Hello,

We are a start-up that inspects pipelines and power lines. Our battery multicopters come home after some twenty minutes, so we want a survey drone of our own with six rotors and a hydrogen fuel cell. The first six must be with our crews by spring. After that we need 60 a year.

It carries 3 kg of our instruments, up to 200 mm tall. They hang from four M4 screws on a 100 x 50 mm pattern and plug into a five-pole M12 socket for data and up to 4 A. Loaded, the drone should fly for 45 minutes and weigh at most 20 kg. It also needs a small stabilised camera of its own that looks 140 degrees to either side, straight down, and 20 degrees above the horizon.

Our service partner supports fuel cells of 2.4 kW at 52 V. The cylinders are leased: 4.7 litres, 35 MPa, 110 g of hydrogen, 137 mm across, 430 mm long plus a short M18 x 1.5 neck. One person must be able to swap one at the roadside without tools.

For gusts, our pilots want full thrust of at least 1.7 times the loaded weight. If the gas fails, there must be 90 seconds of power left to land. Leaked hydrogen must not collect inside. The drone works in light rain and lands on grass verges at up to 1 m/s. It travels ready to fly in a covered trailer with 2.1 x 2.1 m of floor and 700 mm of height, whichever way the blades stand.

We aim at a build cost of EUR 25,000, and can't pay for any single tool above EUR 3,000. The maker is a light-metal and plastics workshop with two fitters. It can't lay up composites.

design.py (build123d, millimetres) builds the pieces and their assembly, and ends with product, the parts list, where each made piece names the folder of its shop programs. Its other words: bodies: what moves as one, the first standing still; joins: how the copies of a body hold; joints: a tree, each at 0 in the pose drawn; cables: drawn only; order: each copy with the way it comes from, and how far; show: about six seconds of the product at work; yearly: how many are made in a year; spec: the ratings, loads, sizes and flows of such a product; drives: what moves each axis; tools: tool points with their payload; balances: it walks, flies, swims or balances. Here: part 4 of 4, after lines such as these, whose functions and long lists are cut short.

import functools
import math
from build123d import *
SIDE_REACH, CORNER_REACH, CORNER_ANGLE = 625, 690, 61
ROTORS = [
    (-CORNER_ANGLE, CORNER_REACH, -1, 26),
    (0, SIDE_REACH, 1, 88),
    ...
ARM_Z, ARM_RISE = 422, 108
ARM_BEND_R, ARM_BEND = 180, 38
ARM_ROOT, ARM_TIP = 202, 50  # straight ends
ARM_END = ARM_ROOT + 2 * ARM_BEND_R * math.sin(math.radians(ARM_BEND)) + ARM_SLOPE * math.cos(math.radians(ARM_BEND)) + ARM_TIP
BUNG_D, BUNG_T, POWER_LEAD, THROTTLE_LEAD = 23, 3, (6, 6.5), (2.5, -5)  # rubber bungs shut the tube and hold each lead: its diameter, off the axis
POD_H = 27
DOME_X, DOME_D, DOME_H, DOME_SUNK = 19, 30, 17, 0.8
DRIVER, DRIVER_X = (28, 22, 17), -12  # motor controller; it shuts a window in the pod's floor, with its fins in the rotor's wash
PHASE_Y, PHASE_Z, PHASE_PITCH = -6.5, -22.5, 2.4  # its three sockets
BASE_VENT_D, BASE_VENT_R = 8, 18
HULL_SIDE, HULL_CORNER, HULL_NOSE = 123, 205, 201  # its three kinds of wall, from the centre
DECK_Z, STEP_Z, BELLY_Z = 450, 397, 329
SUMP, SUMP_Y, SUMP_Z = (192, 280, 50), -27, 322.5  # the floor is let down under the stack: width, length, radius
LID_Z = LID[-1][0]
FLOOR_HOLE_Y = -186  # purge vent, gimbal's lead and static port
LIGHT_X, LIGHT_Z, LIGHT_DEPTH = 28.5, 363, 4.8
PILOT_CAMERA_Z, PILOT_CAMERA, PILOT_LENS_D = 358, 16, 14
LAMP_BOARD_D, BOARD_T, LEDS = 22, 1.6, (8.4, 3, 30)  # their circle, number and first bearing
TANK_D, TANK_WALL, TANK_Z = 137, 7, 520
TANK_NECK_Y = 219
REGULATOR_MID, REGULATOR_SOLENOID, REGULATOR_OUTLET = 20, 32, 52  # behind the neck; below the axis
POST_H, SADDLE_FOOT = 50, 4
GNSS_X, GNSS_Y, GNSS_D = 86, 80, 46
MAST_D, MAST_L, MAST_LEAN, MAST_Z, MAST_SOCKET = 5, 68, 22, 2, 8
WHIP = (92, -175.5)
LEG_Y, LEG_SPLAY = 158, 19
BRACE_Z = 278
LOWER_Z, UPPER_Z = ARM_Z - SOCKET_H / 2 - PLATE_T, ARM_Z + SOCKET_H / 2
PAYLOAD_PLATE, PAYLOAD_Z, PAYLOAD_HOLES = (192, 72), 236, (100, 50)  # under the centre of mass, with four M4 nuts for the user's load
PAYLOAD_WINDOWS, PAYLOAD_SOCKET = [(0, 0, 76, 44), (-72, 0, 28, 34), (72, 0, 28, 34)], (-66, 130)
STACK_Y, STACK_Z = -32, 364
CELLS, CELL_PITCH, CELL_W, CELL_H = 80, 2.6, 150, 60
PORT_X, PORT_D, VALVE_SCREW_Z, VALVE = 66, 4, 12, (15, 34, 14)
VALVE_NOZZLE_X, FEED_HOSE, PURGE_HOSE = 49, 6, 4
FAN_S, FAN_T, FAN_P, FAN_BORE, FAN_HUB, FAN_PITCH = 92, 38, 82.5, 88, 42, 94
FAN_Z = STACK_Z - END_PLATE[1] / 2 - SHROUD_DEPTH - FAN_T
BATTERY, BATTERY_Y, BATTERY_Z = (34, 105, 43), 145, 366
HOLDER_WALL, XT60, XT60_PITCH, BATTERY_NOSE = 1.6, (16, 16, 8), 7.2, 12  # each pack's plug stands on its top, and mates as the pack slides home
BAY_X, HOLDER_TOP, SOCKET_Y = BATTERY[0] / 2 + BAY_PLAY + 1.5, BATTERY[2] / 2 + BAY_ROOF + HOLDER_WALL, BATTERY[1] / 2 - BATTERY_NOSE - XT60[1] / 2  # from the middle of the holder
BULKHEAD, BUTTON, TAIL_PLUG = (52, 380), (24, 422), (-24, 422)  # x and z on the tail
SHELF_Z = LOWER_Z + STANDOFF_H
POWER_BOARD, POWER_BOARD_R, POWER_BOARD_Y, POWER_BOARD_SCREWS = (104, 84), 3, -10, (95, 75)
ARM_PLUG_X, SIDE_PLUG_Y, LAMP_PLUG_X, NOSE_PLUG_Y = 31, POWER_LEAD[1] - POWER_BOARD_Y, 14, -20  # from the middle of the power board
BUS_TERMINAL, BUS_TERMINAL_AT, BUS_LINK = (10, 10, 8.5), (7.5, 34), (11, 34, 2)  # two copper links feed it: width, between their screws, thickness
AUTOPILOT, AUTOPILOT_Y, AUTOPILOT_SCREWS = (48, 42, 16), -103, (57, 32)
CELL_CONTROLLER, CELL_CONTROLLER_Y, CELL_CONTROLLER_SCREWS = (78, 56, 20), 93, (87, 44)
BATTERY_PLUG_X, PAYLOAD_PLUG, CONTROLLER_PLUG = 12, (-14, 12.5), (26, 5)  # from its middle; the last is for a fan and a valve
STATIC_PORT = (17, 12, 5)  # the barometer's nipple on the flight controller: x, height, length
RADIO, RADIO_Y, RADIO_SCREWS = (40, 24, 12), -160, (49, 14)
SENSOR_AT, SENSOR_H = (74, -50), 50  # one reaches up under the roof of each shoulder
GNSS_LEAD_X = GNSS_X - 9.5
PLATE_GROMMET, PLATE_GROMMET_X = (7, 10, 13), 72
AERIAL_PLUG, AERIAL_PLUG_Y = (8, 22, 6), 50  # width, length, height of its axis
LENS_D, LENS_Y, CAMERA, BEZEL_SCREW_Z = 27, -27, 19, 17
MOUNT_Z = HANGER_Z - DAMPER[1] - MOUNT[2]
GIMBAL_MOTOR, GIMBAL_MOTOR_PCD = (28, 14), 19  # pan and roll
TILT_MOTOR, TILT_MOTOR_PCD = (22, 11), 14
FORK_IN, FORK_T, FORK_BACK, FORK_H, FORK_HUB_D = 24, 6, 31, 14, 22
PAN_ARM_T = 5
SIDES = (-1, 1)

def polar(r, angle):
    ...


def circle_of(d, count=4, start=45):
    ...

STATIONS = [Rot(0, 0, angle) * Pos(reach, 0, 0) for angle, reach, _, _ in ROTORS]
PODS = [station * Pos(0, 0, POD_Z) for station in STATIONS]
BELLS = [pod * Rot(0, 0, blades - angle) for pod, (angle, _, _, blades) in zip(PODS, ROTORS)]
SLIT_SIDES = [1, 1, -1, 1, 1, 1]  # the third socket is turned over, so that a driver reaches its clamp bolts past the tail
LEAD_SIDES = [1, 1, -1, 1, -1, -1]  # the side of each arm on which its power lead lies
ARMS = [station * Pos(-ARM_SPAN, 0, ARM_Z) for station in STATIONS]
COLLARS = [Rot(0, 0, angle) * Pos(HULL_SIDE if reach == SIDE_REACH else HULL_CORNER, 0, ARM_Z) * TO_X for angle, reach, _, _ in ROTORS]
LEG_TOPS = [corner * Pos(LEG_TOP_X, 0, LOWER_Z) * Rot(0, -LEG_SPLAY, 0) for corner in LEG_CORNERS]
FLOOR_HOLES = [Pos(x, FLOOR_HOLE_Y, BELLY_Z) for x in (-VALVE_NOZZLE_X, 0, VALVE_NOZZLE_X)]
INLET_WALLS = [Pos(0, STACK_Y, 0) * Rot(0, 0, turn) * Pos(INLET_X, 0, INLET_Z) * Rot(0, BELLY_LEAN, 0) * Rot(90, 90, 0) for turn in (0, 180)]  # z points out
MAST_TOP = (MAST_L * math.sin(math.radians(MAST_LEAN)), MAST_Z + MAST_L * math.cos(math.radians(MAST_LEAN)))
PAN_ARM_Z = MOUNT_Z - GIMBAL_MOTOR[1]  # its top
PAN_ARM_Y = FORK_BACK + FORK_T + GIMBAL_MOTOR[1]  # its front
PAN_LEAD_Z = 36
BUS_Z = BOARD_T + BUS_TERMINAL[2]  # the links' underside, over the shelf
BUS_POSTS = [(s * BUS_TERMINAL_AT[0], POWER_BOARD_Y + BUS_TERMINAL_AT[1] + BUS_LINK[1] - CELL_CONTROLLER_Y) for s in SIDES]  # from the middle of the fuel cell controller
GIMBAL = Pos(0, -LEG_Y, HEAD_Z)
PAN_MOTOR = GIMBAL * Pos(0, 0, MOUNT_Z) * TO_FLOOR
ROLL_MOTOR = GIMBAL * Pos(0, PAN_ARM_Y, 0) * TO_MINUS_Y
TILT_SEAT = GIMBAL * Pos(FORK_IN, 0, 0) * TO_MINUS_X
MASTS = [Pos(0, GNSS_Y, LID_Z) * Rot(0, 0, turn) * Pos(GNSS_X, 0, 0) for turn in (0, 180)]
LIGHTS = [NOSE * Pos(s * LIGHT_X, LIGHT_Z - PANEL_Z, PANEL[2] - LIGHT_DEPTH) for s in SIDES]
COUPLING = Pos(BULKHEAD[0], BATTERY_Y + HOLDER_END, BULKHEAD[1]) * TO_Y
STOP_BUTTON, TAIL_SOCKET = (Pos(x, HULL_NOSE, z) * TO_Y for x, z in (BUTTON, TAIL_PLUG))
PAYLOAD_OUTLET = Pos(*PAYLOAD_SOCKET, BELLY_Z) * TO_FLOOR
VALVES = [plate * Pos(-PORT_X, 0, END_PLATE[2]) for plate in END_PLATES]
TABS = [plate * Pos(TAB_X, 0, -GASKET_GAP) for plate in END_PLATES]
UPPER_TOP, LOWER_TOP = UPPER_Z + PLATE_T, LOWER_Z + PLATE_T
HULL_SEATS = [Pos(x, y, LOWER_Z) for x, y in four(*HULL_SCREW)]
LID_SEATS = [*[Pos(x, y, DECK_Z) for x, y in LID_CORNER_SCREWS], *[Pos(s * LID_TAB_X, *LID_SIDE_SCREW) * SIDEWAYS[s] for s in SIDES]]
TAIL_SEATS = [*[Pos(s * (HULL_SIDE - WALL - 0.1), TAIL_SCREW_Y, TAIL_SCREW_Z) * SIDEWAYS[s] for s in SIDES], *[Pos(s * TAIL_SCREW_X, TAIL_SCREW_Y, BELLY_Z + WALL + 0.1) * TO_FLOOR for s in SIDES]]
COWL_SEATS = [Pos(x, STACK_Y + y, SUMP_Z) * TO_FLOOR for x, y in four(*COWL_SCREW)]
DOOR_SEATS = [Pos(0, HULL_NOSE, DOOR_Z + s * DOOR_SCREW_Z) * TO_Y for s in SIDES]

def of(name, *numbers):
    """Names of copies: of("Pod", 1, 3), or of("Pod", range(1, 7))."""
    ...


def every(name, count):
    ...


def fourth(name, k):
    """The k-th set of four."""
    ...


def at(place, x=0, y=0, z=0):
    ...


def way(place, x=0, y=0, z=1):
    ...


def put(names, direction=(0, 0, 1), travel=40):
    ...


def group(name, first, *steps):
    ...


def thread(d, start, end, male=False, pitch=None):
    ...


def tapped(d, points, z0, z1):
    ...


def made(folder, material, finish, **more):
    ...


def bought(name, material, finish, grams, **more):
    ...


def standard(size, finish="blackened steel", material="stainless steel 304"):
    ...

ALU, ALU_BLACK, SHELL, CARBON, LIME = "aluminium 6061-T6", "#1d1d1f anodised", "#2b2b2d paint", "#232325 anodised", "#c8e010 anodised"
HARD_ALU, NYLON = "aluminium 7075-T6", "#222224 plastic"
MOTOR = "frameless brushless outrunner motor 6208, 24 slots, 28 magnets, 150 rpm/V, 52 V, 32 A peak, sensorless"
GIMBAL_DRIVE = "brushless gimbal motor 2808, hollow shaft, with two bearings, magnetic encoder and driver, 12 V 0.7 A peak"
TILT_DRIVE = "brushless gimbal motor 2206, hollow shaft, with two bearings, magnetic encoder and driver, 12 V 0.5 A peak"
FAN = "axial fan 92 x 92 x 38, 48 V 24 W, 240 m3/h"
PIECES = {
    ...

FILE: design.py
    "Stack gasket": made("stack_gasket", "silicone", "#c9c9c0 rubber"),
    "Fan shroud": made("fan_shroud", "PA12", NYLON),
    "Power board": made("power_board", "FR4", "green plastic"),
    "Bus link": made("bus_link", "copper", "tin"),
    "Gap pad": made("gap_pad", "silicone", "#8d9096 rubber"),  # soft, ceramic-filled, 6 W/(m K)
    "Lamp board": made("lamp_board", "FR4", "white plastic"),
    "Mast foot": made("mast_foot", "PA12", NYLON),
    "Mast": made("mast", ALU, CARBON),
    "Antenna seat": made("antenna_seat", "PA12", NYLON),
    "Leg socket": made("leg_socket", ALU, ALU_BLACK),
    "Leg": made("leg", HARD_ALU, CARBON),
    "Brace": made("brace", HARD_ALU, CARBON),
    "Skid": made("skid", HARD_ALU, CARBON),
    "Brace tee": made("brace_tee", "PA12", NYLON),
    "Skid tee": made("skid_tee", "PA12", NYLON),
    "Foot": made("foot", "rubber EPDM", "#262627 rubber"),
    "Gimbal hanger": made("gimbal_hanger", "PA12", NYLON),
    "Gimbal mount": made("gimbal_mount", "PA12", NYLON),
    "Pan arm": made("pan_arm", "PA12", NYLON),
    "Roll fork": made("roll_fork", "PA12", NYLON),
    "Camera head": made("camera_head", "PA12", NYLON),
    "Camera bezel": made("camera_bezel", "PA12", NYLON),

    "Hydrogen cylinder": bought("type III hydrogen cylinder 4.7 L, 35 MPa, 137 x 430, neck M18 x 1.5, filled with 110 g", "carbon fibre over an aluminium liner", "#2e2e30 paint", 2600,
                                threads=[thread(18, (0, 0, TANK_NECK_Y - 1.6), (0, 0, TANK_NECK_Y - 22), pitch=1.5)]),
    "Regulator": bought("two-stage hydrogen regulator 35 MPa to 60 kPa, 30 L/min, with solenoid valve 12 V, fill port, relief, gauge and transducer", "aluminium", "aluminium", 270,
                        threads=[thread(18, (0, 0, -1.6), (0, 0, -18), True, 1.5)]),
    "Cell pack": bought("open-cathode PEM fuel cell pack, 80 cells, 52 V 46 A, 2.4 kW, with port seals and thermistor", "graphite", "#3c3f44 paint", 2650),
    **{f"Propeller {hand}": bought(f"carbon propeller 23 inch, {hand}, balanced, bore 6, four holes on 16", "carbon fibre and epoxy", "#38383a plastic", 65) for hand in ("CW", "CCW")},
    **{name: bought(f"manifold solenoid valve 2/2 for hydrogen, closed at rest, 12 V 2 W, push-in end for {hose} mm hose", "aluminium", "aluminium", 38) for name, hose in (("Gas valve", FEED_HOSE), ("Purge valve", PURGE_HOSE))},
    "Port liner": bought("PTFE tube 6 x 4, cut to length", "PTFE", "white plastic", 0.5),
    "Rod sleeve": bought("heat-shrink sleeve 6 to 3, polyolefin, 210 long", "polyolefin", "black plastic", 1.4),
    "Disc springs": bought("stack of 24 disc springs DIN 2093 A 8 x 4.2 x 0.4, eight sets of three", "stainless spring steel 301", "stainless steel", 2.8),
    "Shoulder screw, thread lock": bought("low-head shoulder screw M4, shoulder 5 x 3.1", "stainless steel 304", "stainless steel", 2.2, threads=[thread(4, (0, 0, 0), (0, 0, -6.5), True)]),
    "Door screw, thread lock": bought("knurled thumb screw DIN 653 M3 x 6", "stainless steel 303", "blackened steel", 2.5, threads=[thread(3, (0, 0, 0), (0, 0, -6), True)]),
    "Lap seal": bought("closed-cell EPDM foam tape 6 x 1, self-adhesive", "foam", "black foam", 0.3),
    "Nose seal": bought("closed-cell EPDM foam tape 6 x 1, self-adhesive", "foam", "black foam", 0.1),
    "Band tape": bought("low-profile hook and loop tape 15 wide, sew-on, a pair 75 long", "fabric", "#cfe60c fabric", 0.7),
    "Gas coupling": bought("bulkhead quick coupling M12 x 1 for 6 mm hose, self-sealing", "stainless steel", "stainless steel", 20, threads=[thread(12, (0, 0, 0), (0, 0, -16), True, 1)]),
    "Coupling nut": bought("thin panel nut M12x1, hexagon 14, 2 thick, brass", "brass", "nickel", 1.1, threads=[thread(12, (0, 0, 0), (0, 0, 2), pitch=1)]),
    "Stop button": bought("latching push button 12 mm, M12 x 0.75, flush, sealed, 36 V 2 A", "stainless steel 304", "stainless steel", 5.8, threads=[thread(12, (0, 0, 0), (0, 0, -12), True, 0.75)]),
    "Button nut": bought("panel nut M12 x 0.75, hexagon 14, 3 thick", "brass", "nickel", 1.1, threads=[thread(12, (0, 0, 0), (0, 0, 3), pitch=0.75)]),
    **{name: bought("panel socket M12 A, 5 poles, front mount M16 x 1.5, IP67, 60 V 4 A", "brass, nickel plated", "nickel", 21,
                    threads=[thread(16, (0, 0, 0), (0, 0, -15), True, 1.5), thread(12, (0, 0, 4), (0, 0, -5), pitch=1)]) for name in ("Tail socket", "Payload socket")},
    "Socket nut": bought("panel nut M16 x 1.5, hexagon 19, 3 thick", "brass, nickel plated", "nickel", 2.8, threads=[thread(16, (0, 0, 0), (0, 0, 3), pitch=1.5)]),
    "Tail plug": bought("moulded cable plug M12 A, 5 pins, IP67", "TPU", "black plastic", 14, threads=[thread(12, (0, 0, 4), (0, 0, -4), True, 1)]),
    "Floor grommet": bought("rubber grommet for a 6 mm hole, 6 x 4, 1.5 mm panel", "rubber", "black rubber", 0.23, flexible=True),
    "Lid grommet": bought("rubber grommet for a 5 mm hole, 5 x 3, 1.5 mm panel", "rubber", "black rubber", 0.18, flexible=True),
    "Plate grommet": bought("rubber grommet for a 10 mm hole, 10 x 7, 3 mm panel", "rubber", "black rubber", 0.5, flexible=True),
    **{name: bought("cable tie 2.5 wide, black UV-proof nylon", "pa66", "black plastic", 0.3) for name in ("Floor tie", "Lid tie")},
    "Fan frame": bought(FAN, "pbt, glass-filled", "black plastic", 95),
    "Fan wheel": bought(FAN, "pbt, glass-filled", "dark grey plastic", 70),
    "Battery": bought("slide-in lithium polymer battery 6S, 22.2 V 2.2 Ah, 45 C, with protection board, thermistor, XT60 plug and pull tab", "lithium polymer", "#2a4f9c plastic", 330),
    "Battery socket": bought("XT60 socket, 60 A, 100 A peak", "pa66", "yellow plastic", 3.5),
    "Fuel cell controller": bought("hybrid fuel cell controller, sealed, cooled through its base: 2.4 kW step-down converter from 80 V with stack current limit, 12S battery bus, 200 A solid-state switch and fuse, "
                                   "current sensor, fan and valve drivers, 4 A payload outlet, CAN", "aluminium", "aluminium", 260, threads=tapped(5, BUS_POSTS, BUS_Z, 0)),
    "Bus terminal": bought("solder terminal M5, 16 pins, 180 A", "brass, tinned", "tin", 5.5, threads=tapped(5, [(0, 0)], BUS_TERMINAL[2], 1)),
    "Flight controller": bought("flight controller 5 V 3 W: damped inertial sensors, barometer with static port, two CAN sockets for GNSS and compass, CAN", "aluminium", "#d9731a paint", 55),
    "Radio": bought("telemetry and video radio 2.4 GHz, 12 V 4 W, two aerial sockets, 12 V 3 A gimbal socket", "aluminium", "aluminium", 25),
    "Hydrogen sensor": bought("hydrogen leak sensor 5 V on an adhesive pad", "ABS", "grey plastic", 10),
    "Aerial plug": bought("latching miniature cable plug and socket, 4 poles, in a self-adhesive clip", "brass", "gold", 3),
    "Stack pin": bought("insulating dowel pin 4 x 14", "PEEK", "#b9a688 plastic", 0.2),
    "Ring terminal": bought("crimp ring terminal M4, 6 mm2", "tinned copper", "tin", 2),
    "Motor controller": bought("brushless motor controller 24 to 85 V, 40 A, field-oriented, with current limit and a 12 V lamp output, potted, with finned flange", "aluminium", "aluminium", 30),
    "Stator": bought(MOTOR, "electrical steel", "#18191a paint", 80),
    "Winding": bought(MOTOR, "copper", "#dc9c68 paint", 50),
    "Magnet ring": bought(MOTOR, "steel with neodymium magnets", ALU_BLACK, 40),
    "Gimbal motor stator": bought(GIMBAL_DRIVE, "aluminium", ALU_BLACK, 22, threads=tapped(2.5, circle_of(GIMBAL_MOTOR_PCD), 0, 5.5)),
    "Gimbal motor rotor": bought(GIMBAL_DRIVE, "aluminium", ALU_BLACK, 14, threads=tapped(2.5, circle_of(GIMBAL_MOTOR_PCD), GIMBAL_MOTOR[1], GIMBAL_MOTOR[1] - 3.4)),
    "Tilt motor stator": bought(TILT_DRIVE, "aluminium", ALU_BLACK, 11, threads=tapped(2, circle_of(TILT_MOTOR_PCD), 0, 3.4)),
    "Tilt motor rotor": bought(TILT_DRIVE, "aluminium", ALU_BLACK, 8, threads=tapped(2, circle_of(TILT_MOTOR_PCD), TILT_MOTOR[1], TILT_MOTOR[1] - 3.4)),
    "Damper": bought("hollow gimbal damping ball 12 x 10, 30 Shore A, with anti-drop pin", "silicone", "black rubber", 0.6, flexible=True),
    "Survey camera": bought("4K camera module 19 x 19 with lens and inertial sensor, 12 V 2 W", "aluminium", "#101216 plastic", 24),
    "Pilot camera": bought("pilot camera 16 x 16 with lens, 12 V 1 W", "aluminium", "#1a1b1e plastic", 7),
    "Camera window": bought("glass window 20.8 x 1, coated", "glass", "clear", 0.9),
    "Triple lens": bought("triple LED lens 22 mm", "acrylic", "#f0f0f0 plastic", 0.7),
    "GNSS antenna": bought("GNSS antenna 46 mm with receiver and compass, L1 and L2, 5 V 0.1 A, CAN, on an adhesive pad", "ASA", "#303032 plastic", 24),
    "Rod antenna": bought("rod antenna 2.4 GHz, 172 mm, on an SMA bulkhead", "TPU", NYLON, 16, threads=[thread(6.35, (0, 0, 0), (0, 0, 6), True, 0.706)]),
    "Antenna nut": bought("SMA nut 1/4-36", "brass", "gold", 0.5, threads=[thread(6.35, (0, 0, 0), (0, 0, 2), pitch=0.706)]),
    "Anchor post": bought("hexagon standoff M4 x 50, female-female, aluminium", "aluminium", "aluminium", 5, threads=[thread(4, (0, 0, 0), (0, 0, 12)), thread(4, (0, 0, POST_H), (0, 0, POST_H - 12))]),
    "Shim": bought("shim ring 8 x 10 x 0.5", "stainless steel", "stainless steel", 0.1),
    "Motor sleeve": bought("aluminium round spacer M3 x 15, plain, outside 6", "aluminium", "aluminium", 0.82),
    "Pod rivet": bought("blind rivet 3 x 6, dome, aluminium, grip 1.5 to 3.5", "aluminium", ALU_BLACK, 0.3, set=True),
    "Spring pin": bought("slotted spring pin ISO 8752 3 x 20, heavy duty, 6.32 kN", "stainless spring steel 301", "blackened steel", 0.66, flexible=True),
    "Leg dowel": bought("slotted spring pin ISO 8752 3 x 8, heavy duty, 6.32 kN", "stainless spring steel 301", "blackened steel", 0.26, flexible=True),
    "Motor washer": bought("large washer ISO7093 M3, 9 x 0.8", "stainless steel 304", "stainless steel", 0.35),
    "Neck O-ring": {"bought": "ORING 18x2", "material": "rubber FKM", "finish": "black rubber"},
    "Collar O-ring": {"bought": "ORING 25x1.5", "material": "rubber EPDM", "finish": "black rubber"},
    **{name: standard("BEARING 688", "stainless steel", "stainless steel 420") for name in ("Motor bearing outer ring", "Motor bearing inner ring")},
    **{name: standard("BEARING 683", "stainless steel", "stainless steel 420") for name in ("Tilt bearing outer ring", "Tilt bearing inner ring")},
    **{name: standard(size, "stainless steel") for name, size in {
        "Clinch nut M3": "CLINCH M3", "Clinch nut M4": "CLINCH M4", "Standoff": "STANDOFF M3x8", "Tie rod": "ROD M4x265", "Tie rod washer": "ISO7089 M4", "Tie rod nut": "ISO10511 M4",
        "Terminal screw": "ISO7380 M4x10", "Terminal nut": "ISO10511 M4", "Anchor pin": "ISO2338 2.5x22", "Tilt pin": "ISO2338 3x12", "Shaft clip": "DIN6799 6"}.items()},
    "Insert": standard("INSERT M3x4", "brass", "brass"),
    "Fan insert": standard("INSERT M4x6", "brass", "brass"),
    **{name: standard(size) for name, size in {
        "Holder screw": "TAPPING 2.9x13", "Panel screw": "TAPPING 2.9x9.5", "Pinch screw": "TAPPING 2.9x16", "Bezel screw": "TAPPING 2.2x9.5", "Controller screw": "TAPPING 2.2x6.5",
        "Leg bolt": "ISO4762 M3x25", "Leg nut": "ISO10511 M3"}.items()},
    # On the door screws, which the crew opens, the lock is a nylon patch
    **{f"{name}, thread lock": standard(size) for size, names in {
        "ISO4762 M3x40": ["Socket bolt"], "ISO4762 M4x40": ["Cross bolt"], "ISO4762 M3x20": ["Motor screw", "Valve screw"], "ISO4762 M2x4": ["Tilt screw"], "ISO10642 M3x14": ["Hub screw"],
        "ISO7380 M4x10": ["Post screw", "Shroud screw", "Stack screw", "Leg screw", "Payload screw"], "ISO10642 M4x12": ["Anchor screw"], "ISO7380 M3x16": ["Saddle screw"], "ISO7380 M2.5x8": ["Gimbal screw"],
        "ISO7380 M4x45": ["Fan screw"], "ISO7380 M3x8": ["Hull screw", "Mast screw"], "ISO7380 M3x6": ["Board screw", "Lid screw", "Tail screw", "Cowl screw"], "ISO7380 M5x8": ["Bus screw"]}.items() for name in names},
}

SIX = range(1, 7)
ABOVE, BELOW, FORE, AFT, LEFT, RIGHT = (0, 0, 1), (0, 0, -1), (0, -1, 0), (0, 1, 0), (1, 0, 0), (-1, 0, 0)


def locked(name):
    return f"{name}, thread lock"


def propeller_of(k):
    return f"Propeller {'CW' if k % 2 else 'CCW'}-{(k + 1) // 2}"


BODIES = {
    "frame": ["Lower plate-1"],
    **{f"rotor {k}": [*[f"{name}-{k}" for name in ("Motor shaft", "Motor bell", "Magnet ring", "Shim", "Shaft clip", "Hub plate")],
                      *of("Motor bearing inner ring", k, k + 6), propeller_of(k), *fourth(locked("Hub screw"), k)] for k in SIX},
    "pan arm": ["Pan arm-1", "Gimbal motor rotor-1", "Gimbal motor stator-2", *of(locked("Gimbal screw"), range(5, 13))],
    "roll fork": ["Roll fork-1", "Gimbal motor rotor-2", "Tilt motor stator-1", "Tilt bearing outer ring-1", *fourth(locked("Gimbal screw"), 4), *fourth(locked("Tilt screw"), 1)],
    "camera": ["Camera head-1", "Camera bezel-1", "Camera window-1", "Survey camera-1", "Tilt motor rotor-1", "Tilt bearing inner ring-1", "Tilt pin-1", *fourth(locked("Tilt screw"), 2), *every("Bezel screw", 2)],
}

JOINS = [
    *[[name, "Lower plate-1", "press"] for name in every("Clinch nut M3", 24) + every("Clinch nut M4", 6) + every("Standoff", 16)],
    *[[name, "Upper plate-1", "press"] for name in of("Clinch nut M3", range(25, 29))],
    *[[name, "Payload plate-1", "press"] for name in of("Clinch nut M4", range(7, 11))],
    *[[name, "Lower plate-1", "press"] for name in every("Leg dowel", 8)],
    *[[f"Rod sleeve-{k}", f"Tie rod-{k}", "press"] for k in SIX],  # shrunk on
    # The inserts are knurled and melted in
    *[[f"Insert-{k}", owner, "press"] for k, owner in enumerate(["Hull-1"] * 12 + ["Tail cover-1"] * 6 + of("Mast foot", 1, 1, 2, 2), 1)],
    *[[name, "Fan shroud-1", "press"] for name in every("Fan insert", 8)],
    *[[f"Spring pin-{k}", owner, "press"] for k, owner in enumerate(every("Leg", 4) * 2 + ["Brace-1"] * 2, 1)],
    # Cameras, lamp boards and lenses lie in neutral silicone, which peels off for a change; pads, seals, GNSS antennas, aerial plugs and sensors stick by tape; other glue is epoxy
    *[join for k in SIX for join in (
        [f"Arm socket-{k}", f"Arm-{k}", "clamp"], [f"Collar-{k}", "Tail cover-1" if k in (3, 4) else "Hull-1", "glue"],
        [f"Pod-{k}", f"Arm-{k}", "glue"], [f"Lamp dome-{k}", f"Pod-{k}", "snap"], [f"Lamp board-{k}", f"Lamp dome-{k}", "glue"],
        *[[sleeve, f"Pod-{k}", "glue"] for sleeve in fourth("Motor sleeve", k)],
        *[[bung, f"Arm-{k}", "press"] for bung in of("Arm bung", range(3 * k - 2, 3 * k + 1))],
        [f"Stator-{k}", f"Motor base-{k}", "glue"], [f"Magnet ring-{k}", f"Motor bell-{k}", "glue"], [f"Motor shaft-{k}", f"Motor bell-{k}", "press"],
        *[[ring_, f"Motor base-{k}", "press"] for ring_ in of("Motor bearing outer ring", k, k + 6)],
        *[[ring_, f"Motor shaft-{k}", "press"] for ring_ in of("Motor bearing inner ring", k, k + 6)],  # a push fit, g6: the bell pulls off once the clip is out
        [f"Shaft clip-{k}", f"Motor shaft-{k}", "snap"])],
    *[join for k, side, end in zip(range(1, 5), (1, 1, 2, 2), (1, 2, 1, 2)) for join in (
        [f"Brace tee-{k}", f"Brace-{end}", "glue"], [f"Skid tee-{k}", f"Skid-{side}", "glue"], [f"Skid tee-{k}", f"Leg-{k}", "glue"],
        [f"Damper-{k}", "Gimbal mount-1", "snap"], [f"Damper-{k}", "Gimbal hanger-1", "snap"],
        [f"Foot-{k}", f"Skid-{end}", "press"], [f"Saddle pad-{k}", f"Saddle-{side}", "glue"],
        [f"Stack pin-{k}", f"End plate-{side}", "press"], [f"Anchor pin-{k}", f"Band anchor-{k}", "press"])],
    *[join for k in (1, 2) for join in (
        [f"Band tape-{k}", f"Band-{k}", "sew"],  # the eye is stitched with it, before the pin goes through
        [f"Bus terminal-{k}", "Power board-1", "solder"], [f"Battery pad-{k}", "Battery holder-1", "glue"],
        [f"Hydrogen sensor-{k}", "Upper plate-1", "glue"], [f"Aerial plug-{k}", "Upper plate-1", "glue"], [f"Rim seal-{k}", "Hull-1", "glue"],
        [f"Air filter-{k}", "Hull-1", "snap"],  # the foam springs out behind the frame's lip, and is pulled out by hand
        [f"Battery socket-{k}", "Battery holder-1", "glue"], [f"Lamp board-{k + 6}", f"Triple lens-{k}", "glue"], [f"Triple lens-{k}", "Nose panel-1", "glue"],
        [f"Mast-{k}", f"Mast foot-{k}", "glue"], [f"Antenna seat-{k}", f"Mast-{k}", "glue"], [f"GNSS antenna-{k}", f"Antenna seat-{k}", "glue"])],
    ["Lap seal-1", "Tail cover-1", "glue"], ["Nose seal-1", "Hull-1", "glue"],
    ["Gimbal hanger-1", "Brace-1", "clamp"],  # two spring pins take what friction can't
    ["Tilt bearing outer ring-1", "Roll fork-1", "glue"], ["Tilt bearing inner ring-1", "Tilt pin-1", "press"], ["Tilt pin-1", "Camera head-1", "glue"],
    ["Camera window-1", "Camera bezel-1", "glue"], ["Survey camera-1", "Camera head-1", "glue"], ["Pilot camera-1", "Nose panel-1", "glue"],
]


def stack_steps():
    ends = ((1, FORE, AFT), (2, AFT, FORE))
    front, rear = ([put(name, out, 60) for name in (f"Collector-{k}", f"Stack gasket-{k}", f"@end {k}")] for k, out, _ in ends)
    return [
        group("fans", "Fan shroud-1", put(every("Fan insert", 8), BELOW), *[put([f"Fan frame-{k}", f"Fan wheel-{k}"], BELOW) for k in (1, 2)], put(every(locked("Fan screw"), 8), BELOW, 50)),
        *[group(f"end {k}", f"End plate-{k}", put([*of("Stack pin", 2 * k - 1, 2 * k), f"Port liner-{k}"], back)) for k, _, back in ends],
        group("stack", "Cell pack-1",
              *front, put(every("Tie rod", 6), FORE, 270), put(every("Tie rod washer", 6), FORE), put(every("Tie rod nut", 6), FORE), put(every("Rod sleeve", 6), AFT, 270), *rear,
              *[put(names, AFT) for names in (of("Tie rod washer", range(13, 19)), every("Disc springs", 6), of("Tie rod washer", range(7, 13)), of("Tie rod nut", range(7, 13)))],
              *[step for (k, out, back), valve in zip(ends, ("Purge valve-1", "Gas valve-1")) for step in (
                  put(valve, out), put(of(locked("Valve screw"), 2 * k - 1, 2 * k), out),
                  put(f"Ring terminal-{k}", ABOVE), put(f"Terminal screw-{k}", out), put(f"Terminal nut-{k}", back, 12))],
              put("@fans", BELOW), put(every(locked("Shroud screw"), 2) + every(locked("Shoulder screw"), 2), BELOW)),
    ]


def shell_steps():
    return [
        *[group(f"collar {k}", f"Collar-{k}", put(f"Collar O-ring-{k}", way(COLLARS[k - 1]), 10)) for k in SIX],
        group("nose", "Nose panel-1", put(every("Triple lens", 2), AFT), put(of("Lamp board", 7, 8), AFT), put("Pilot camera-1", AFT)),
        group("hull", "Hull-1", *[put(f"Insert-{k}", way(seat), 7) for k, seat in enumerate(HULL_SEATS + LID_SEATS + COWL_SEATS, 1)],
              put("@nose", FORE), put(every("Panel screw", 2), BELOW, 15), *[put(f"Air filter-{k}", way(wall), 10) for k, wall in enumerate(INLET_WALLS, 1)], put(every("Floor grommet", 3), BELOW, 10),
              put(every("Rod antenna", 2), BELOW), put(every("Antenna nut", 2), ABOVE, 8), put("Payload socket-1", BELOW), put("Socket nut-2"),
              *[put(f"@collar {k}", way(COLLARS[k - 1])) for k in (1, 2, 5, 6)]),
        group("tail", "Tail cover-1", *[put(f"Insert-{k}", way(seat), 7) for k, seat in enumerate(TAIL_SEATS + DOOR_SEATS, 13)],
              put(["Stop button-1", "Tail socket-1"], AFT), put(["Button nut-1", "Socket nut-1"], FORE),
              *[put(f"@collar {k}", way(COLLARS[k - 1])) for k in (3, 4)]),
        put("@hull", BELOW, 200), put(every(locked("Hull screw"), 4), ABOVE, 12),
        *[put(f"Leg socket-{k}", way(top, z=-1), 60) for k, top in enumerate(LEG_TOPS, 1)], put(every("Leg dowel", 8), ABOVE, 10), put(every(locked("Leg screw"), 8), ABOVE, 14),
        put("@tail", AFT, 80),
        *[put(f"{locked('Tail screw')}-{k}", way(seat)) for k, seat in enumerate(TAIL_SEATS, 1)],
        put("Fan cowl-1", BELOW, 60), put(every(locked("Cowl screw"), 4), BELOW),
        group("payload plate", "Payload plate-1", put(of("Clinch nut M4", range(7, 11)))), put("@payload plate", BELOW), put(fourth(locked("Payload screw"), 2), BELOW),
    ]


def landing_gear_steps():
    down = [way(top, z=-1) for top in LEG_TOPS]
    return [
        *[step for k in (1, 2) for step in (put(f"Leg-{k}", down[k - 1]), put(f"Brace tee-{k}", down[k - 1], 300), put(f"Brace-{k}", LEFT))],
        group("gimbal mount", "Gimbal mount-1", put(["Gimbal motor stator-1", "Gimbal motor rotor-1"], BELOW), put(fourth(locked("Gimbal screw"), 1)),
              put(every("Damper", 4)), put("Gimbal hanger-1")),
        put("@gimbal mount", LEFT, 190),
        *[step for k in (3, 4) for step in (put(f"Brace tee-{k}", LEFT), put(f"Leg-{k}", down[k - 1], 160))],
        put(every("Pinch screw", 2), FORE),
        *[put(of(name, *pair), out if name == "Leg bolt" else back, 28 if name == "Leg bolt" else 9)
          for name in ("Leg bolt", "Leg nut") for pair, out, back in (((1, 3), FORE, AFT), ((2, 4), AFT, FORE))],
        *[put(f"Skid tee-{k}", down[k - 1]) for k in range(1, 5)],
        put(every("Skid", 2), FORE, 460), put(of("Foot", 1, 2), FORE), put(of("Foot", 3, 4), AFT),
        put(of("Spring pin", 1, 3, 5, 7, 9, 10), FORE), put(of("Spring pin", 2, 4, 6, 8), AFT),
    ]


def arm_steps(k):
    out, inward = (way(STATIONS[k - 1], s, 0, 0) for s in (1, -1))
    return [
        group(f"bell {k}", f"Motor bell-{k}", put(f"Motor shaft-{k}"), put(f"Magnet ring-{k}", BELOW)),
        group(f"motor {k}", f"Motor base-{k}", put([f"Stator-{k}", f"Winding-{k}"]),
              *[put([f"Motor bearing outer ring-{n}", f"Motor bearing inner ring-{n}"], side) for n, side in ((k, BELOW), (k + 6, ABOVE))],
              put(f"@bell {k}"), put(f"Shim-{k}", BELOW), put(f"Shaft clip-{k}", way(BELLS[k - 1], -1, 0, 0))),
        group(f"lamp {k}", f"Lamp dome-{k}", put(f"Lamp board-{k}")),
        group(f"arm {k}", f"Arm-{k}", put(f"Arm bung-{3 * k - 1}", inward), put(f"Arm bung-{3 * k - 2}", inward), put(f"Arm bung-{3 * k}", out),
              put(f"Pod-{k}", out, 60), put(f"Pod rivet-{k}", BELOW), put(fourth("Motor sleeve", k)), put(f"@motor {k}"),
              put(fourth("Motor washer", k), BELOW), put(fourth(locked("Motor screw"), k), BELOW),
              put(f"Motor controller-{k}", BELOW), put(of("Controller screw", 2 * k - 1, 2 * k), BELOW), put(f"@lamp {k}", BELOW)),
        put(f"@arm {k}", out, 90),
    ]


def lid_steps():
    leaning = [way(mast * Rot(0, MAST_LEAN, 0)) for mast in MASTS]
    return [
        *[group(f"mast foot {k}", f"Mast foot-{k}", put(of("Insert", 17 + 2 * k, 18 + 2 * k), BELOW)) for k in (1, 2)],
        group("lid", "Lid-1", put(every("Lid grommet", 2), ABOVE, 10), put("@mast foot 1"), put("@mast foot 2"), put(every(locked("Mast screw"), 4), BELOW),
              *[put(f"{name}-{k}", leaning[k - 1]) for k in (1, 2) for name in ("Mast", "Antenna seat")], put(every("GNSS antenna", 2)), {"put": every("Lid tie", 2), "in_place": "tied"}),
        put(every("Rim seal", 2)), put(["Lap seal-1", "Nose seal-1"]),
        put("@lid", ABOVE, 70), *[put(f"{locked('Lid screw')}-{k}", way(seat)) for k, seat in enumerate(LID_SEATS, 1)],
        put(every("Saddle", 2)), put(every(locked("Saddle screw"), 4)), put(every("Saddle pad", 4)),
    ]


def gimbal_steps():
    return [
        group("head", "Camera head-1", put(["Tilt motor stator-1", "Tilt motor rotor-1"], LEFT), put(fourth(locked("Tilt screw"), 2), RIGHT, 45),
              put("Survey camera-1", FORE), put("Camera bezel-1", FORE), put(every("Bezel screw", 2), FORE), put("Camera window-1", FORE)),
        put("Pan arm-1", BELOW), put(fourth(locked("Gimbal screw"), 2), BELOW),
        group("pivot", "Tilt pin-1", put(["Tilt bearing outer ring-1", "Tilt bearing inner ring-1"], RIGHT)),
        group("fork", "Roll fork-1", put(["Gimbal motor stator-2", "Gimbal motor rotor-2"], AFT), put(fourth(locked("Gimbal screw"), 4), FORE),
              put("@head", FORE, 50), put(fourth(locked("Tilt screw"), 1), LEFT), put("@pivot", RIGHT)),
        put("@fork", FORE), put(fourth(locked("Gimbal screw"), 3), AFT),
    ]


CLAMP_BOLTS = [4 * k + n for k, side in enumerate(SLIT_SIDES) for n in ((2, 4) if side > 0 else (1, 3))]  # they go in once the arms are home
ORDER = [
    {"put": ["Lower plate-1"]},
    put(every("Clinch nut M3", 24) + every("Clinch nut M4", 6) + every("Standoff", 16), BELOW),
    *stack_steps(), put("@stack", BELOW), put(every(locked("Stack screw"), 2) + of(locked("Shoulder screw"), 3, 4)),
    put(every("Payload post", 4), BELOW), put(fourth(locked("Payload screw"), 1)),
    group("holder", "Battery holder-1", put(every("Battery socket", 2) + every("Battery pad", 2), AFT, 90), put("Gas coupling-1", AFT), put("Coupling nut-1", FORE, 16)),
    put("@holder", AFT, 100), put(every("Holder screw", 4)),
    group("power board", "Power board-1", put(every("Bus terminal", 2))), put("@power board"), put("Gap pad-1"), put(["Flight controller-1", "Fuel cell controller-1", "Radio-1"]),
    put(every(locked("Board screw"), 16)), put(every("Bus link", 2)), put(every(locked("Bus screw"), 4)),
    put(every("Arm socket", 6)),
    group("upper plate", "Upper plate-1", put(of("Clinch nut M3", range(25, 29)), BELOW), put(every("Anchor post", 4)), put(every(locked("Post screw"), 4), BELOW),
          put(every("Plate grommet", 2), ABOVE, 10), put(every("Hydrogen sensor", 2) + every("Aerial plug", 2))),
    put("@upper plate"), put(of(locked("Socket bolt"), *[n for n in range(1, 25) if n not in CLAMP_BOLTS]), ABOVE, 50),
    *shell_steps(), *landing_gear_steps(),
    *[step for k in SIX for step in arm_steps(k)], put(every(locked("Cross bolt"), 6), ABOVE, 50), put(of(locked("Socket bolt"), *CLAMP_BOLTS), ABOVE, 50),
    {"put": every("Floor tie", 3), "in_place": "tied"}, *lid_steps(), *gimbal_steps(),
    put(every("Battery", 2), AFT, 120), put("Battery door-1", AFT), put(every(locked("Door screw"), 2), AFT),
    group("cylinder", "Hydrogen cylinder-1", put("Neck O-ring-1", AFT), put("Regulator-1", AFT)), put("@cylinder", ABOVE, 160),
    *[step for k in (1, 2) for step in (
        group(f"band {k}", f"Band-{k}", put(f"Band tape-{k}", FORE), *[step for n, side in ((2 * k - 1, LEFT), (2 * k, RIGHT)) for step in (put(f"Band anchor-{n}", side), put(f"Anchor pin-{n}", FORE))]),
        {"put": [f"@band {k}"], "path": [[0, 0, 10], [0, 170 * SIDES[k - 1], 0]]})],
    put(every(locked("Anchor screw"), 4), ABOVE, 25), put("Tail plug-1", AFT),
    *[put(propeller_of(k)) for k in SIX], put(every("Hub plate", 6)), put(every(locked("Hub screw"), 24)),
]


def cable(d, finish, corners, start="frame", body="frame"):
    """A lead or hose round corners; a fourth number is a corner's own radius, else it is a good three diameters."""
    points = [Vector(*corner[:3]) for corner in corners]
    runs = [(b - a).normalized() for a, b in zip(points, points[1:])]
    marks = [(points[0], runs[0])]
    for corner, point, before, after in zip(corners[1:], points[1:], runs, runs[1:]):
        reach = (corner[3:] or [3.2 * d])[0] * math.tan(math.radians(before.get_angle(after)) / 2)
        marks += [(point - before * reach, before), (point + after * reach, after)]
    marks.append((points[-1], runs[-1]))
    return {"d": d, "finish": finish, "through": [[body if k else start, [round(v, 2) for v in point], [round(v, 4) for v in run]] for k, (point, run) in enumerate(marks)]}


RED, BLACK, GREY, BLUE = "red rubber", "black rubber", "grey rubber", "blue rubber"
BOARD_FRONT, BOARD_REAR, BOARD_SIDE = POWER_BOARD_Y - POWER_BOARD[1] / 2, POWER_BOARD_Y + POWER_BOARD[1] / 2, POWER_BOARD[0] / 2
PLUG_Z, PORT_Z, ROOF_Z, DUCT_Z = SHELF_Z + BOARD_T + 2.5, SHELF_Z + 6, UPPER_Z - 4, LOWER_Z - 2.5  # plugs on the board, sockets in the cases, runs under each plate
PILOT_FRONT, PILOT_REAR = AUTOPILOT_Y - AUTOPILOT[1] / 2, AUTOPILOT_Y + AUTOPILOT[1] / 2
CONTROL_FRONT, CONTROL_REAR = CELL_CONTROLLER_Y - CELL_CONTROLLER[1] / 2, CELL_CONTROLLER_Y + CELL_CONTROLLER[1] / 2
REGULATOR_Y = TANK_NECK_Y + REGULATOR_MID
RADIO_FRONT, RADIO_REAR = RADIO_Y - RADIO[1] / 2, RADIO_Y + RADIO[1] / 2


def both_poles(d, corners, apart):
    """Plus and minus side by side; their ends stay on the faces where the corners begin and end."""
    points, last = [Vector(*corner) for corner in corners], len(corners) - 1
    runs = {0: (points[1] - points[0]).normalized(), last: (points[last] - points[last - 1]).normalized()}
    shifts = [Vector(*apart) - runs[k] * runs[k].dot(Vector(*apart)) if k in runs else Vector(*apart) for k in range(last + 1)]
    return [cable(d, finish, [tuple(point + shift * (s / 2)) for point, shift in zip(points, shifts)]) for s, finish in zip(SIDES, (BLACK, RED))]

def arm_cables(k):
    """Bungs hold power and throttle on either side of the cross bolt; phases and lamp lead lie in a loop in the pod, so that the controller comes out on them."""
    angle, reach, _, _ = ROTORS[k]
    s, end = (round(math.copysign(1, v)) for v in polar(1, angle))
    root, pod = ARMS[k], PODS[k]
    lead = ARM_BEND_R * math.tan(math.radians(ARM_BEND / 2))
    inboard, outboard = (DRIVER_X + side * DRIVER[0] / 2 for side in SIDES)

    def along(entry, core):
        off = LEAD_SIDES[k] * core[1]
        return [at(root, entry, off), [*at(root, ARM_ROOT + lead, off), ARM_BEND_R], [*at(root, ARM_END - ARM_TIP - lead, off, ARM_RISE), ARM_BEND_R], at(pod, inboard, off, -POD_H / 2)]

    if reach == SIDE_REACH:
        y = POWER_BOARD_Y + SIDE_PLUG_Y
        power = [(s * BOARD_SIDE, y, PLUG_Z), (s * 57.5, y, PLUG_Z), *along(-7.5, POWER_LEAD)]
        throttle = [(s * 15, PILOT_REAR, PORT_Z + 4), (s * 15, -72, PORT_Z + 4), (s * 40, -52, ROOF_Z - 4), (s * 58, -30, ROOF_Z - 4), *along(-18, THROTTLE_LEAD)]
    elif end < 0:
        power = [(s * ARM_PLUG_X, BOARD_FRONT, PLUG_Z), (s * ARM_PLUG_X, BOARD_FRONT - 10, PLUG_Z), *along(-41, POWER_LEAD)]
        throttle = [(s * AUTOPILOT[0] / 2, -94, ARM_Z - 1), *along(-28, THROTTLE_LEAD)]
    else:
        power = [(s * ARM_PLUG_X, BOARD_REAR, PLUG_Z), (s * ARM_PLUG_X, BOARD_REAR + 11, PLUG_Z), (s * 56, 62, ARM_Z), *along(-31, POWER_LEAD)]
        throttle = [(s * 10, PILOT_REAR, PORT_Z + 4), (s * 10, -72, PORT_Z + 4), (s * 18, -54, ROOF_Z), (s * 45, 55, ROOF_Z), *along(-35, THROTTLE_LEAD)]
    phases = [[at(pod, outboard, PHASE_Y + y, PHASE_Z), *[[*at(pod, *corner), 6.6] for corner in ((32, PHASE_Y + y, PHASE_Z), (32, y, -10), (BASE_VENT_R - 0.7, y, -10))], at(pod, BASE_VENT_R + 1.5, y, 1.5)]
              for y in (-PHASE_PITCH, 0, PHASE_PITCH)]
    lamp = [at(pod, *corner) for corner in ((outboard, 9, -14), (DOME_X + 9, 9, -14), (DOME_X + 9, 0, -14), (DOME_X, 0, -14), (DOME_X, 0, DOME_SUNK + 3 - POD_H))]
    return [cable(POWER_LEAD[0], RED, power), cable(THROTTLE_LEAD[0], GREY, throttle), *[cable(2.2, BLACK, phase) for phase in phases], cable(1.4, BLACK, lamp)]


def side_cables(s):
    """What the left and the right have alike."""
    tab, valve = TABS[s < 0], VALVES[s > 0]
    (lug_x, lug_y, lug_z), (coil_x, coil_y, coil_z) = at(tab, 0, 14, 3), at(valve, 15, 8.5, 7)
    low, fan_y, plug_z = DUCT_Z - 4.3, STACK_Y - s * FAN_PITCH / 2 + 30, UPPER_TOP + AERIAL_PLUG[2]
    puck_x, puck_z, light_y = GNSS_X + MAST_TOP[0] - 13, LID_Z + MAST_TOP[1] + 3, at(LIGHTS[0])[1] + BOARD_T + 4.3
    port_x, bay_z = CONTROLLER_PLUG[0], BATTERY_Z + HOLDER_TOP + XT60[2] / 2
    valve_port, fan_port = (CELL_CONTROLLER_Y + CONTROLLER_PLUG[1] + 3 * k for k in SIDES)
    to_controller = [(coil_x, valve_port, DUCT_Z)] if s < 0 else []
    return [
        cable(5, RED if s > 0 else BLACK, [(lug_x, lug_y, lug_z), (lug_x, lug_y, low), (s * 98.5, -s * 5, low), (s * 19, -s * 5, low), (s * 19, 37, low), (s * 19, 57, PORT_Z), (s * 19, CONTROL_FRONT, PORT_Z)]),
        *both_poles(4, [(s * BAY_X, BATTERY_Y + SOCKET_Y - XT60[1] / 2, bay_z), (s * BAY_X, 160, bay_z), (s * BATTERY_PLUG_X, 133, PORT_Z), (s * BATTERY_PLUG_X, CONTROL_REAR, PORT_Z)], (XT60_PITCH, 0, 0)),
        *both_poles(1, [(coil_x, coil_y, coil_z), (coil_x, coil_y, DUCT_Z), *to_controller, (s * port_x, valve_port, DUCT_Z), (s * port_x, valve_port, SHELF_Z)], (0.7, 0.7, 0.7)),
        *both_poles(1, [(s * FAN_S / 2, fan_y, FAN_Z + FAN_T - 4), (s * 60, fan_y, FAN_Z + FAN_T - 4), (s * 70, fan_y, SUMP_Z + 4.5), (s * 86, fan_y, SUMP_Z + 4.5), (s * 86, fan_y, DUCT_Z),
                        (s * 59, fan_y, DUCT_Z), (s * 59, fan_port, DUCT_Z), (s * port_x, fan_port, DUCT_Z), (s * port_x, fan_port, SHELF_Z)], (0.7, 0.7, 0.7)),
        cable(2, BLACK, [(s * puck_x, GNSS_Y, puck_z), (s * (puck_x - 1), GNSS_Y, puck_z - 14), (s * (GNSS_X - 2), GNSS_Y, LID_Z + 16), (s * GNSS_LEAD_X, GNSS_Y, LID_Z + 5), (s * GNSS_LEAD_X, GNSS_Y, LID_Z - 17),
                         (s * GNSS_LEAD_X, 0, LID_Z - 17), (s * PLATE_GROMMET_X, 0, plug_z), (s * PLATE_GROMMET_X, AERIAL_PLUG_Y - AERIAL_PLUG[1] / 2, plug_z)]),  # its loop lets the lid rise 90
        cable(2, BLACK, [(s * PLATE_GROMMET_X, AERIAL_PLUG_Y + AERIAL_PLUG[1] / 2, plug_z), (s * PLATE_GROMMET_X, GNSS_Y, plug_z), (s * PLATE_GROMMET_X, GNSS_Y, ROOF_Z),
                         (s * 67, 50, ROOF_Z), (s * 67, -60, ROOF_Z), (s * 40, AUTOPILOT_Y, ARM_Z + 3), (s * AUTOPILOT[0] / 2, AUTOPILOT_Y, ARM_Z + 3)]),
        cable(2, BLACK, [(s * (WHIP[0] - 2.8), WHIP[1] - 1.5, STEP_Z + 5.2), (s * 62, -190, STEP_Z + 5.2), (s * 14, -188, PORT_Z), (s * 14, RADIO_FRONT, PORT_Z)]),
        cable(2, RED, [(s * LAMP_PLUG_X, BOARD_FRONT, PLUG_Z), (s * LAMP_PLUG_X, -66, PLUG_Z), (s * LAMP_PLUG_X, -66, DUCT_Z), (s * LAMP_PLUG_X, -160, DUCT_Z), (s * LIGHT_X, -180, LIGHT_Z), (s * LIGHT_X, light_y, LIGHT_Z)]),
        cable(2, RED, [(s * BOARD_SIDE, POWER_BOARD_Y + NOSE_PLUG_Y, PLUG_Z), (s * 63, POWER_BOARD_Y + NOSE_PLUG_Y, PLUG_Z), (s * 63, -70, SHELF_Z - 2), (s * 40, -105, SHELF_Z - 2), (s * 40, -134, PORT_Z),
                       (s * 10, -134, PORT_Z), (s * 10, RADIO_REAR, PORT_Z)]),
        cable(2.5, GREY, [(s * BUTTON[0], HULL_NOSE - (23 if s > 0 else 19), BUTTON[1]), (s * BUTTON[0], 150, BUTTON[1]), (s * 26, 135, PORT_Z), (s * 26, CONTROL_REAR, PORT_Z)]),
        cable(1.4, GREY, [(s * (SENSOR_AT[0] - 11), SENSOR_AT[1], UPPER_TOP + 4), (s * 49, SENSOR_AT[1], UPPER_TOP + 4), (s * 49, SENSOR_AT[1], ROOF_Z), (s * 49, 30, ROOF_Z), (s * 34, 52, ARM_Z + 5), (s * 34, CONTROL_FRONT, ARM_Z + 5)]),
    ]


def gimbal_cables():
    """Supply and data, side by side; each pair passes a hollow shaft, where it twists, and ends at the next driver."""
    under, behind, over, beside = PAN_ARM_Z - PAN_ARM_T - 6, PAN_ARM_Y + PAN_ARM_T + 6, FORK_H / 2 + 2, FORK_IN + FORK_T + 4.5
    to_pan = [(5, RADIO_FRONT, PORT_Z), (5, FLOOR_HOLE_Y, PORT_Z), (0, FLOOR_HOLE_Y, STACK_Z), (0, FLOOR_HOLE_Y, BRACE_Z + 20), (0, -176, BRACE_Z - 9), (0, -LEG_Y, BRACE_Z - 9), at(PAN_MOTOR)]
    to_roll = [at(GIMBAL, 0, y, z) for y, z in [(0, MOUNT_Z), (0, under), (22, under), (38, PAN_LEAD_Z), (behind, PAN_LEAD_Z), (behind, 0), (PAN_ARM_Y, 0)]]
    to_tilt = [at(GIMBAL, *point) for point in [(0, PAN_ARM_Y, 0), (0, FORK_BACK - 2.6, 0), (14, FORK_BACK - 3.6, over), (FORK_IN + 3, 20, over + 1), (beside - 1, 13, over), (beside, 0, 0), (FORK_IN, 0, 0)]]
    return [cable(d, BLACK, [(x + s * dx, y, z + s * dz) for x, y, z in corners], start, body) for s in SIDES for d, dx, dz, corners, start, body in [
        (1.6, 0.9, 0, to_pan, "frame", "frame"), (1.4, 0.8, 0, to_roll, "frame", "pan arm"),
        (1.2, 0, 0.7, to_tilt, "pan arm", "roll fork"), (1.2, 0, 0.7, [at(TILT_SEAT), at(GIMBAL, CAMERA / 2)], "roll fork", "camera")]]


# Rails
#   Stack, 52 to 76 V, 46 A at most (2.4 kW, 26 L/min of hydrogen, 6 mm2 leads): the fuel cell controller's converter holds it to that, and steps it down to the bus.
#   Bus, 41 to 50.4 V, the voltage of the two batteries in series. Hover with 3 kg of payload (18 kg at 9.1 g/W) takes 2.1 kW of the stack, which leaves 0.3 kW to charge them and to climb.
#     Full thrust takes 150 A at 41 V: 57 A from the converter and 93 A from the batteries (99 A). The controller holds the 200 A fuse and switch; two copper links of 22 mm2 feed the power board, with a 30 A fuse for each arm.
#   12 V, 1 A, power board: radio, pilot camera (through the radio), nose lamps; each outlet has its resettable fuse.
#   12 V, 3 A, power board: gimbal and survey camera (2.1 A peak), through the radio's gimbal socket.
#   5 V, 1 A, power board, fed by either 12 V rail: flight controller and GNSS antennas, with the bus's voltage as a signal.
#   48 V, 1 A and 12 V, 0.6 A, fuel cell controller: fans; valves and the cylinder's solenoid. Bus, 4 A, with CAN: payload socket.
# Loads
#   Rotor motors, 32 A peak in a phase (29 N in hover at 3,900 rpm, 58 N at 5,500, which 41 V still reach): a 40 A controller in each pod, set to draw 25 A at most, fed by an XT30 pair of 2.5 mm2
#     through the arm; throttle lead from the flight controller; three sleeved phases through a vent of the motor's base; its 12 V output lights the pod's lamp. They have no brake and no encoder.
#   Gimbal motors with their encoders, and the survey camera: a driver in each motor's base, one chain of 12 V, CAN and video through the hollow shafts.
#   Fans, inlet and purge valve, thermistor, two leak sensors: a lead each to the fuel cell controller, which talks to the flight controller on CAN.
#     It opens solenoid and inlet valve only while the fans run, and shuts them at 1 % of hydrogen.
#   GNSS antennas: each holds a receiver and a compass, on its mast and clear of the stack's field; a lead of four cores, 5 V and CAN, to the flight controller.
#   Stop button: the master switch, in the gate circuit of the bus switch, so it cuts all drives; the solenoid and the inlet valve then fall shut.
#     It lies between two rotors: while they turn, they are stopped by radio.
CABLES = [
    *[lead for k in range(len(ROTORS)) for lead in arm_cables(k)],
    *[lead for s in SIDES for lead in side_cables(s)],
    *gimbal_cables(),
    cable(3, GREY, [(0, BOARD_FRONT, PLUG_Z), (0, PILOT_REAR, PLUG_Z)]),
    cable(2.5, GREY, [(0, PILOT_FRONT, PORT_Z), (0, RADIO_REAR, PORT_Z)]),
    cable(2, GREY, [(0, PILOT_REAR, ARM_Z), (0, -72, ARM_Z), (0, -56, ROOF_Z), (0, 48, ROOF_Z), (0, 58, ARM_Z + 5), (0, CONTROL_FRONT, ARM_Z + 5)]),
    cable(1.4, GREY, [(-30, 55, STACK_Z + CELL_H / 2), (-30, 55, ARM_Z + 2), (-30, CONTROL_FRONT, ARM_Z + 2)]),
    cable(3, RED, [at(PAYLOAD_OUTLET, z=-19), (*PAYLOAD_SOCKET, DUCT_Z - 3.5), *[(PAYLOAD_PLUG[0], CELL_CONTROLLER_Y + PAYLOAD_PLUG[1], z) for z in (DUCT_Z - 3.5, SHELF_Z)]]),
    cable(2, BLACK, [(0, -HULL_NOSE, PILOT_CAMERA_Z), (0, -192, PILOT_CAMERA_Z), (-5, -192, PORT_Z), (-5, RADIO_FRONT, PORT_Z)]),
    cable(3, BLACK, [at(TAIL_SOCKET, z=40), at(TAIL_SOCKET, z=58), (-46, REGULATOR_Y, 462), (-46, REGULATOR_Y, TANK_Z - REGULATOR_SOLENOID), (-32, REGULATOR_Y, TANK_Z - REGULATOR_SOLENOID)]),
    # the barometer reads the air outside, not the fans' suction
    cable(4, GREY, [*[(x, y, SHELF_Z + STATIC_PORT[1]) for x, y in ((STATIC_PORT[0], PILOT_FRONT - STATIC_PORT[2]), (STATIC_PORT[0], -138), (VALVE_NOZZLE_X, -160), (VALVE_NOZZLE_X, FLOOR_HOLE_Y))], at(FLOOR_HOLES[2], z=-3)]),
    # hydrogen: regulator to coupling, coupling to inlet valve, purge valve to the open air
    cable(FEED_HOSE, BLUE, [(0, REGULATOR_Y, TANK_Z - REGULATOR_OUTLET), (0, REGULATOR_Y, 450), (BULKHEAD[0], 243, 412), at(COUPLING, z=47), at(COUPLING, z=14)]),
    cable(FEED_HOSE, BLUE, [at(COUPLING, z=-16), at(COUPLING, z=-36), (VALVE_NOZZLE_X, 130, STACK_Z), at(VALVES[1], PORT_X - VALVE_NOZZLE_X, 0, VALVE[2] + 7)]),
    cable(PURGE_HOSE, BLUE, [at(VALVES[0], PORT_X - VALVE_NOZZLE_X, 0, VALVE[2] + 7), (-VALVE_NOZZLE_X, FLOOR_HOLE_Y, STACK_Z), at(FLOOR_HOLES[0], z=-3)]),
]

SPIN = 2160
product = {
    "name": "Hydrogen fuel cell hexacopter survey drone",
    "yearly": 60,
    "pieces": PIECES,
    "bodies": BODIES,
    "joins": JOINS,
    "joints": [
        *[{"name": f"rotor {k}", "type": "hinge", "on": "frame", "moves": f"rotor {k}", "at": at(pod), "axis": [0, 0, 1]} for k, pod in enumerate(PODS, 1)],
        # the gimbal's drivers keep it within these ranges
        {"name": "gimbal pan", "type": "hinge", "on": "frame", "moves": "pan arm", "at": at(PAN_MOTOR), "axis": [0, 0, 1], "range": [-160, 160]},
        {"name": "gimbal roll", "type": "hinge", "on": "pan arm", "moves": "roll fork", "at": at(ROLL_MOTOR), "axis": [0, 1, 0], "range": [-40, 40]},
        {"name": "gimbal tilt", "type": "hinge", "on": "roll fork", "moves": "camera", "at": at(TILT_SEAT), "axis": [-1, 0, 0], "range": [-120, 30]},
    ],
    "drives": [
        *[{"joint": f"rotor {k}", "by": [f"Stator-{k}", f"Magnet ring-{k}"], "rated": 1, "peak": 2, "speed": 33000, "brake": False} for k in SIX],
        {"joint": "gimbal pan", "by": ["Gimbal motor stator-1", "Gimbal motor rotor-1"], "rated": 0.05, "peak": 0.1, "speed": 180, "brake": False},
        {"joint": "gimbal roll", "by": ["Gimbal motor stator-2", "Gimbal motor rotor-2"], "rated": 0.05, "peak": 0.1, "speed": 180, "brake": False},
        {"joint": "gimbal tilt", "by": ["Tilt motor stator-1", "Tilt motor rotor-1"], "rated": 0.025, "peak": 0.05, "speed": 180, "brake": False},
    ],
    "tools": [{"on": "Payload plate-1", "at": [0, 0, PAYLOAD_Z], "payload_kg": 3}],
    "balances": True,  # in flight, by its rotors; on the ground it stands on its skids
    "cables": CABLES,
    "order": ORDER,
    "show": [{"light": True, "seconds": 0.3}] + [
        {"move": {**{f"rotor {k}": hand * SPIN * (n + 1) / 2 for k, (_, _, hand, _) in enumerate(ROTORS, 1)}, **look}, "seconds": 1.5, "steady": True}
        for n, look in enumerate([
            {"gimbal pan": -90, "gimbal roll": 20, "gimbal tilt": -35},
            {"gimbal pan": 90, "gimbal roll": -25, "gimbal tilt": -60},
            {"gimbal pan": 0, "gimbal roll": 0, "gimbal tilt": -90},
            {"gimbal pan": 0, "gimbal roll": 0, "gimbal tilt": 0}])
    ],
    "spec": {
        "grams": 14300, "volts": 52, "watts": 2400, "use": "vehicle, outdoor",
        "loads": [{"on": "Motor base-1", "newtons": 60, "way": [0, 0, 1], "at": at(PODS[0])}, {"on": "Payload plate-1", "newtons": 60, "way": [0, 0, -1], "at": [0, 0, PAYLOAD_Z]}],
        "flows": [{"of": "hydrogen", "bar": 0.6, "in": at(VALVES[1], PORT_X - VALVE_NOZZLE_X, 0, VALVE[2] + 5), "out": at(VALVES[0], PORT_X - VALVE_NOZZLE_X, 0, VALVE[2] + 5)}],
    },
}
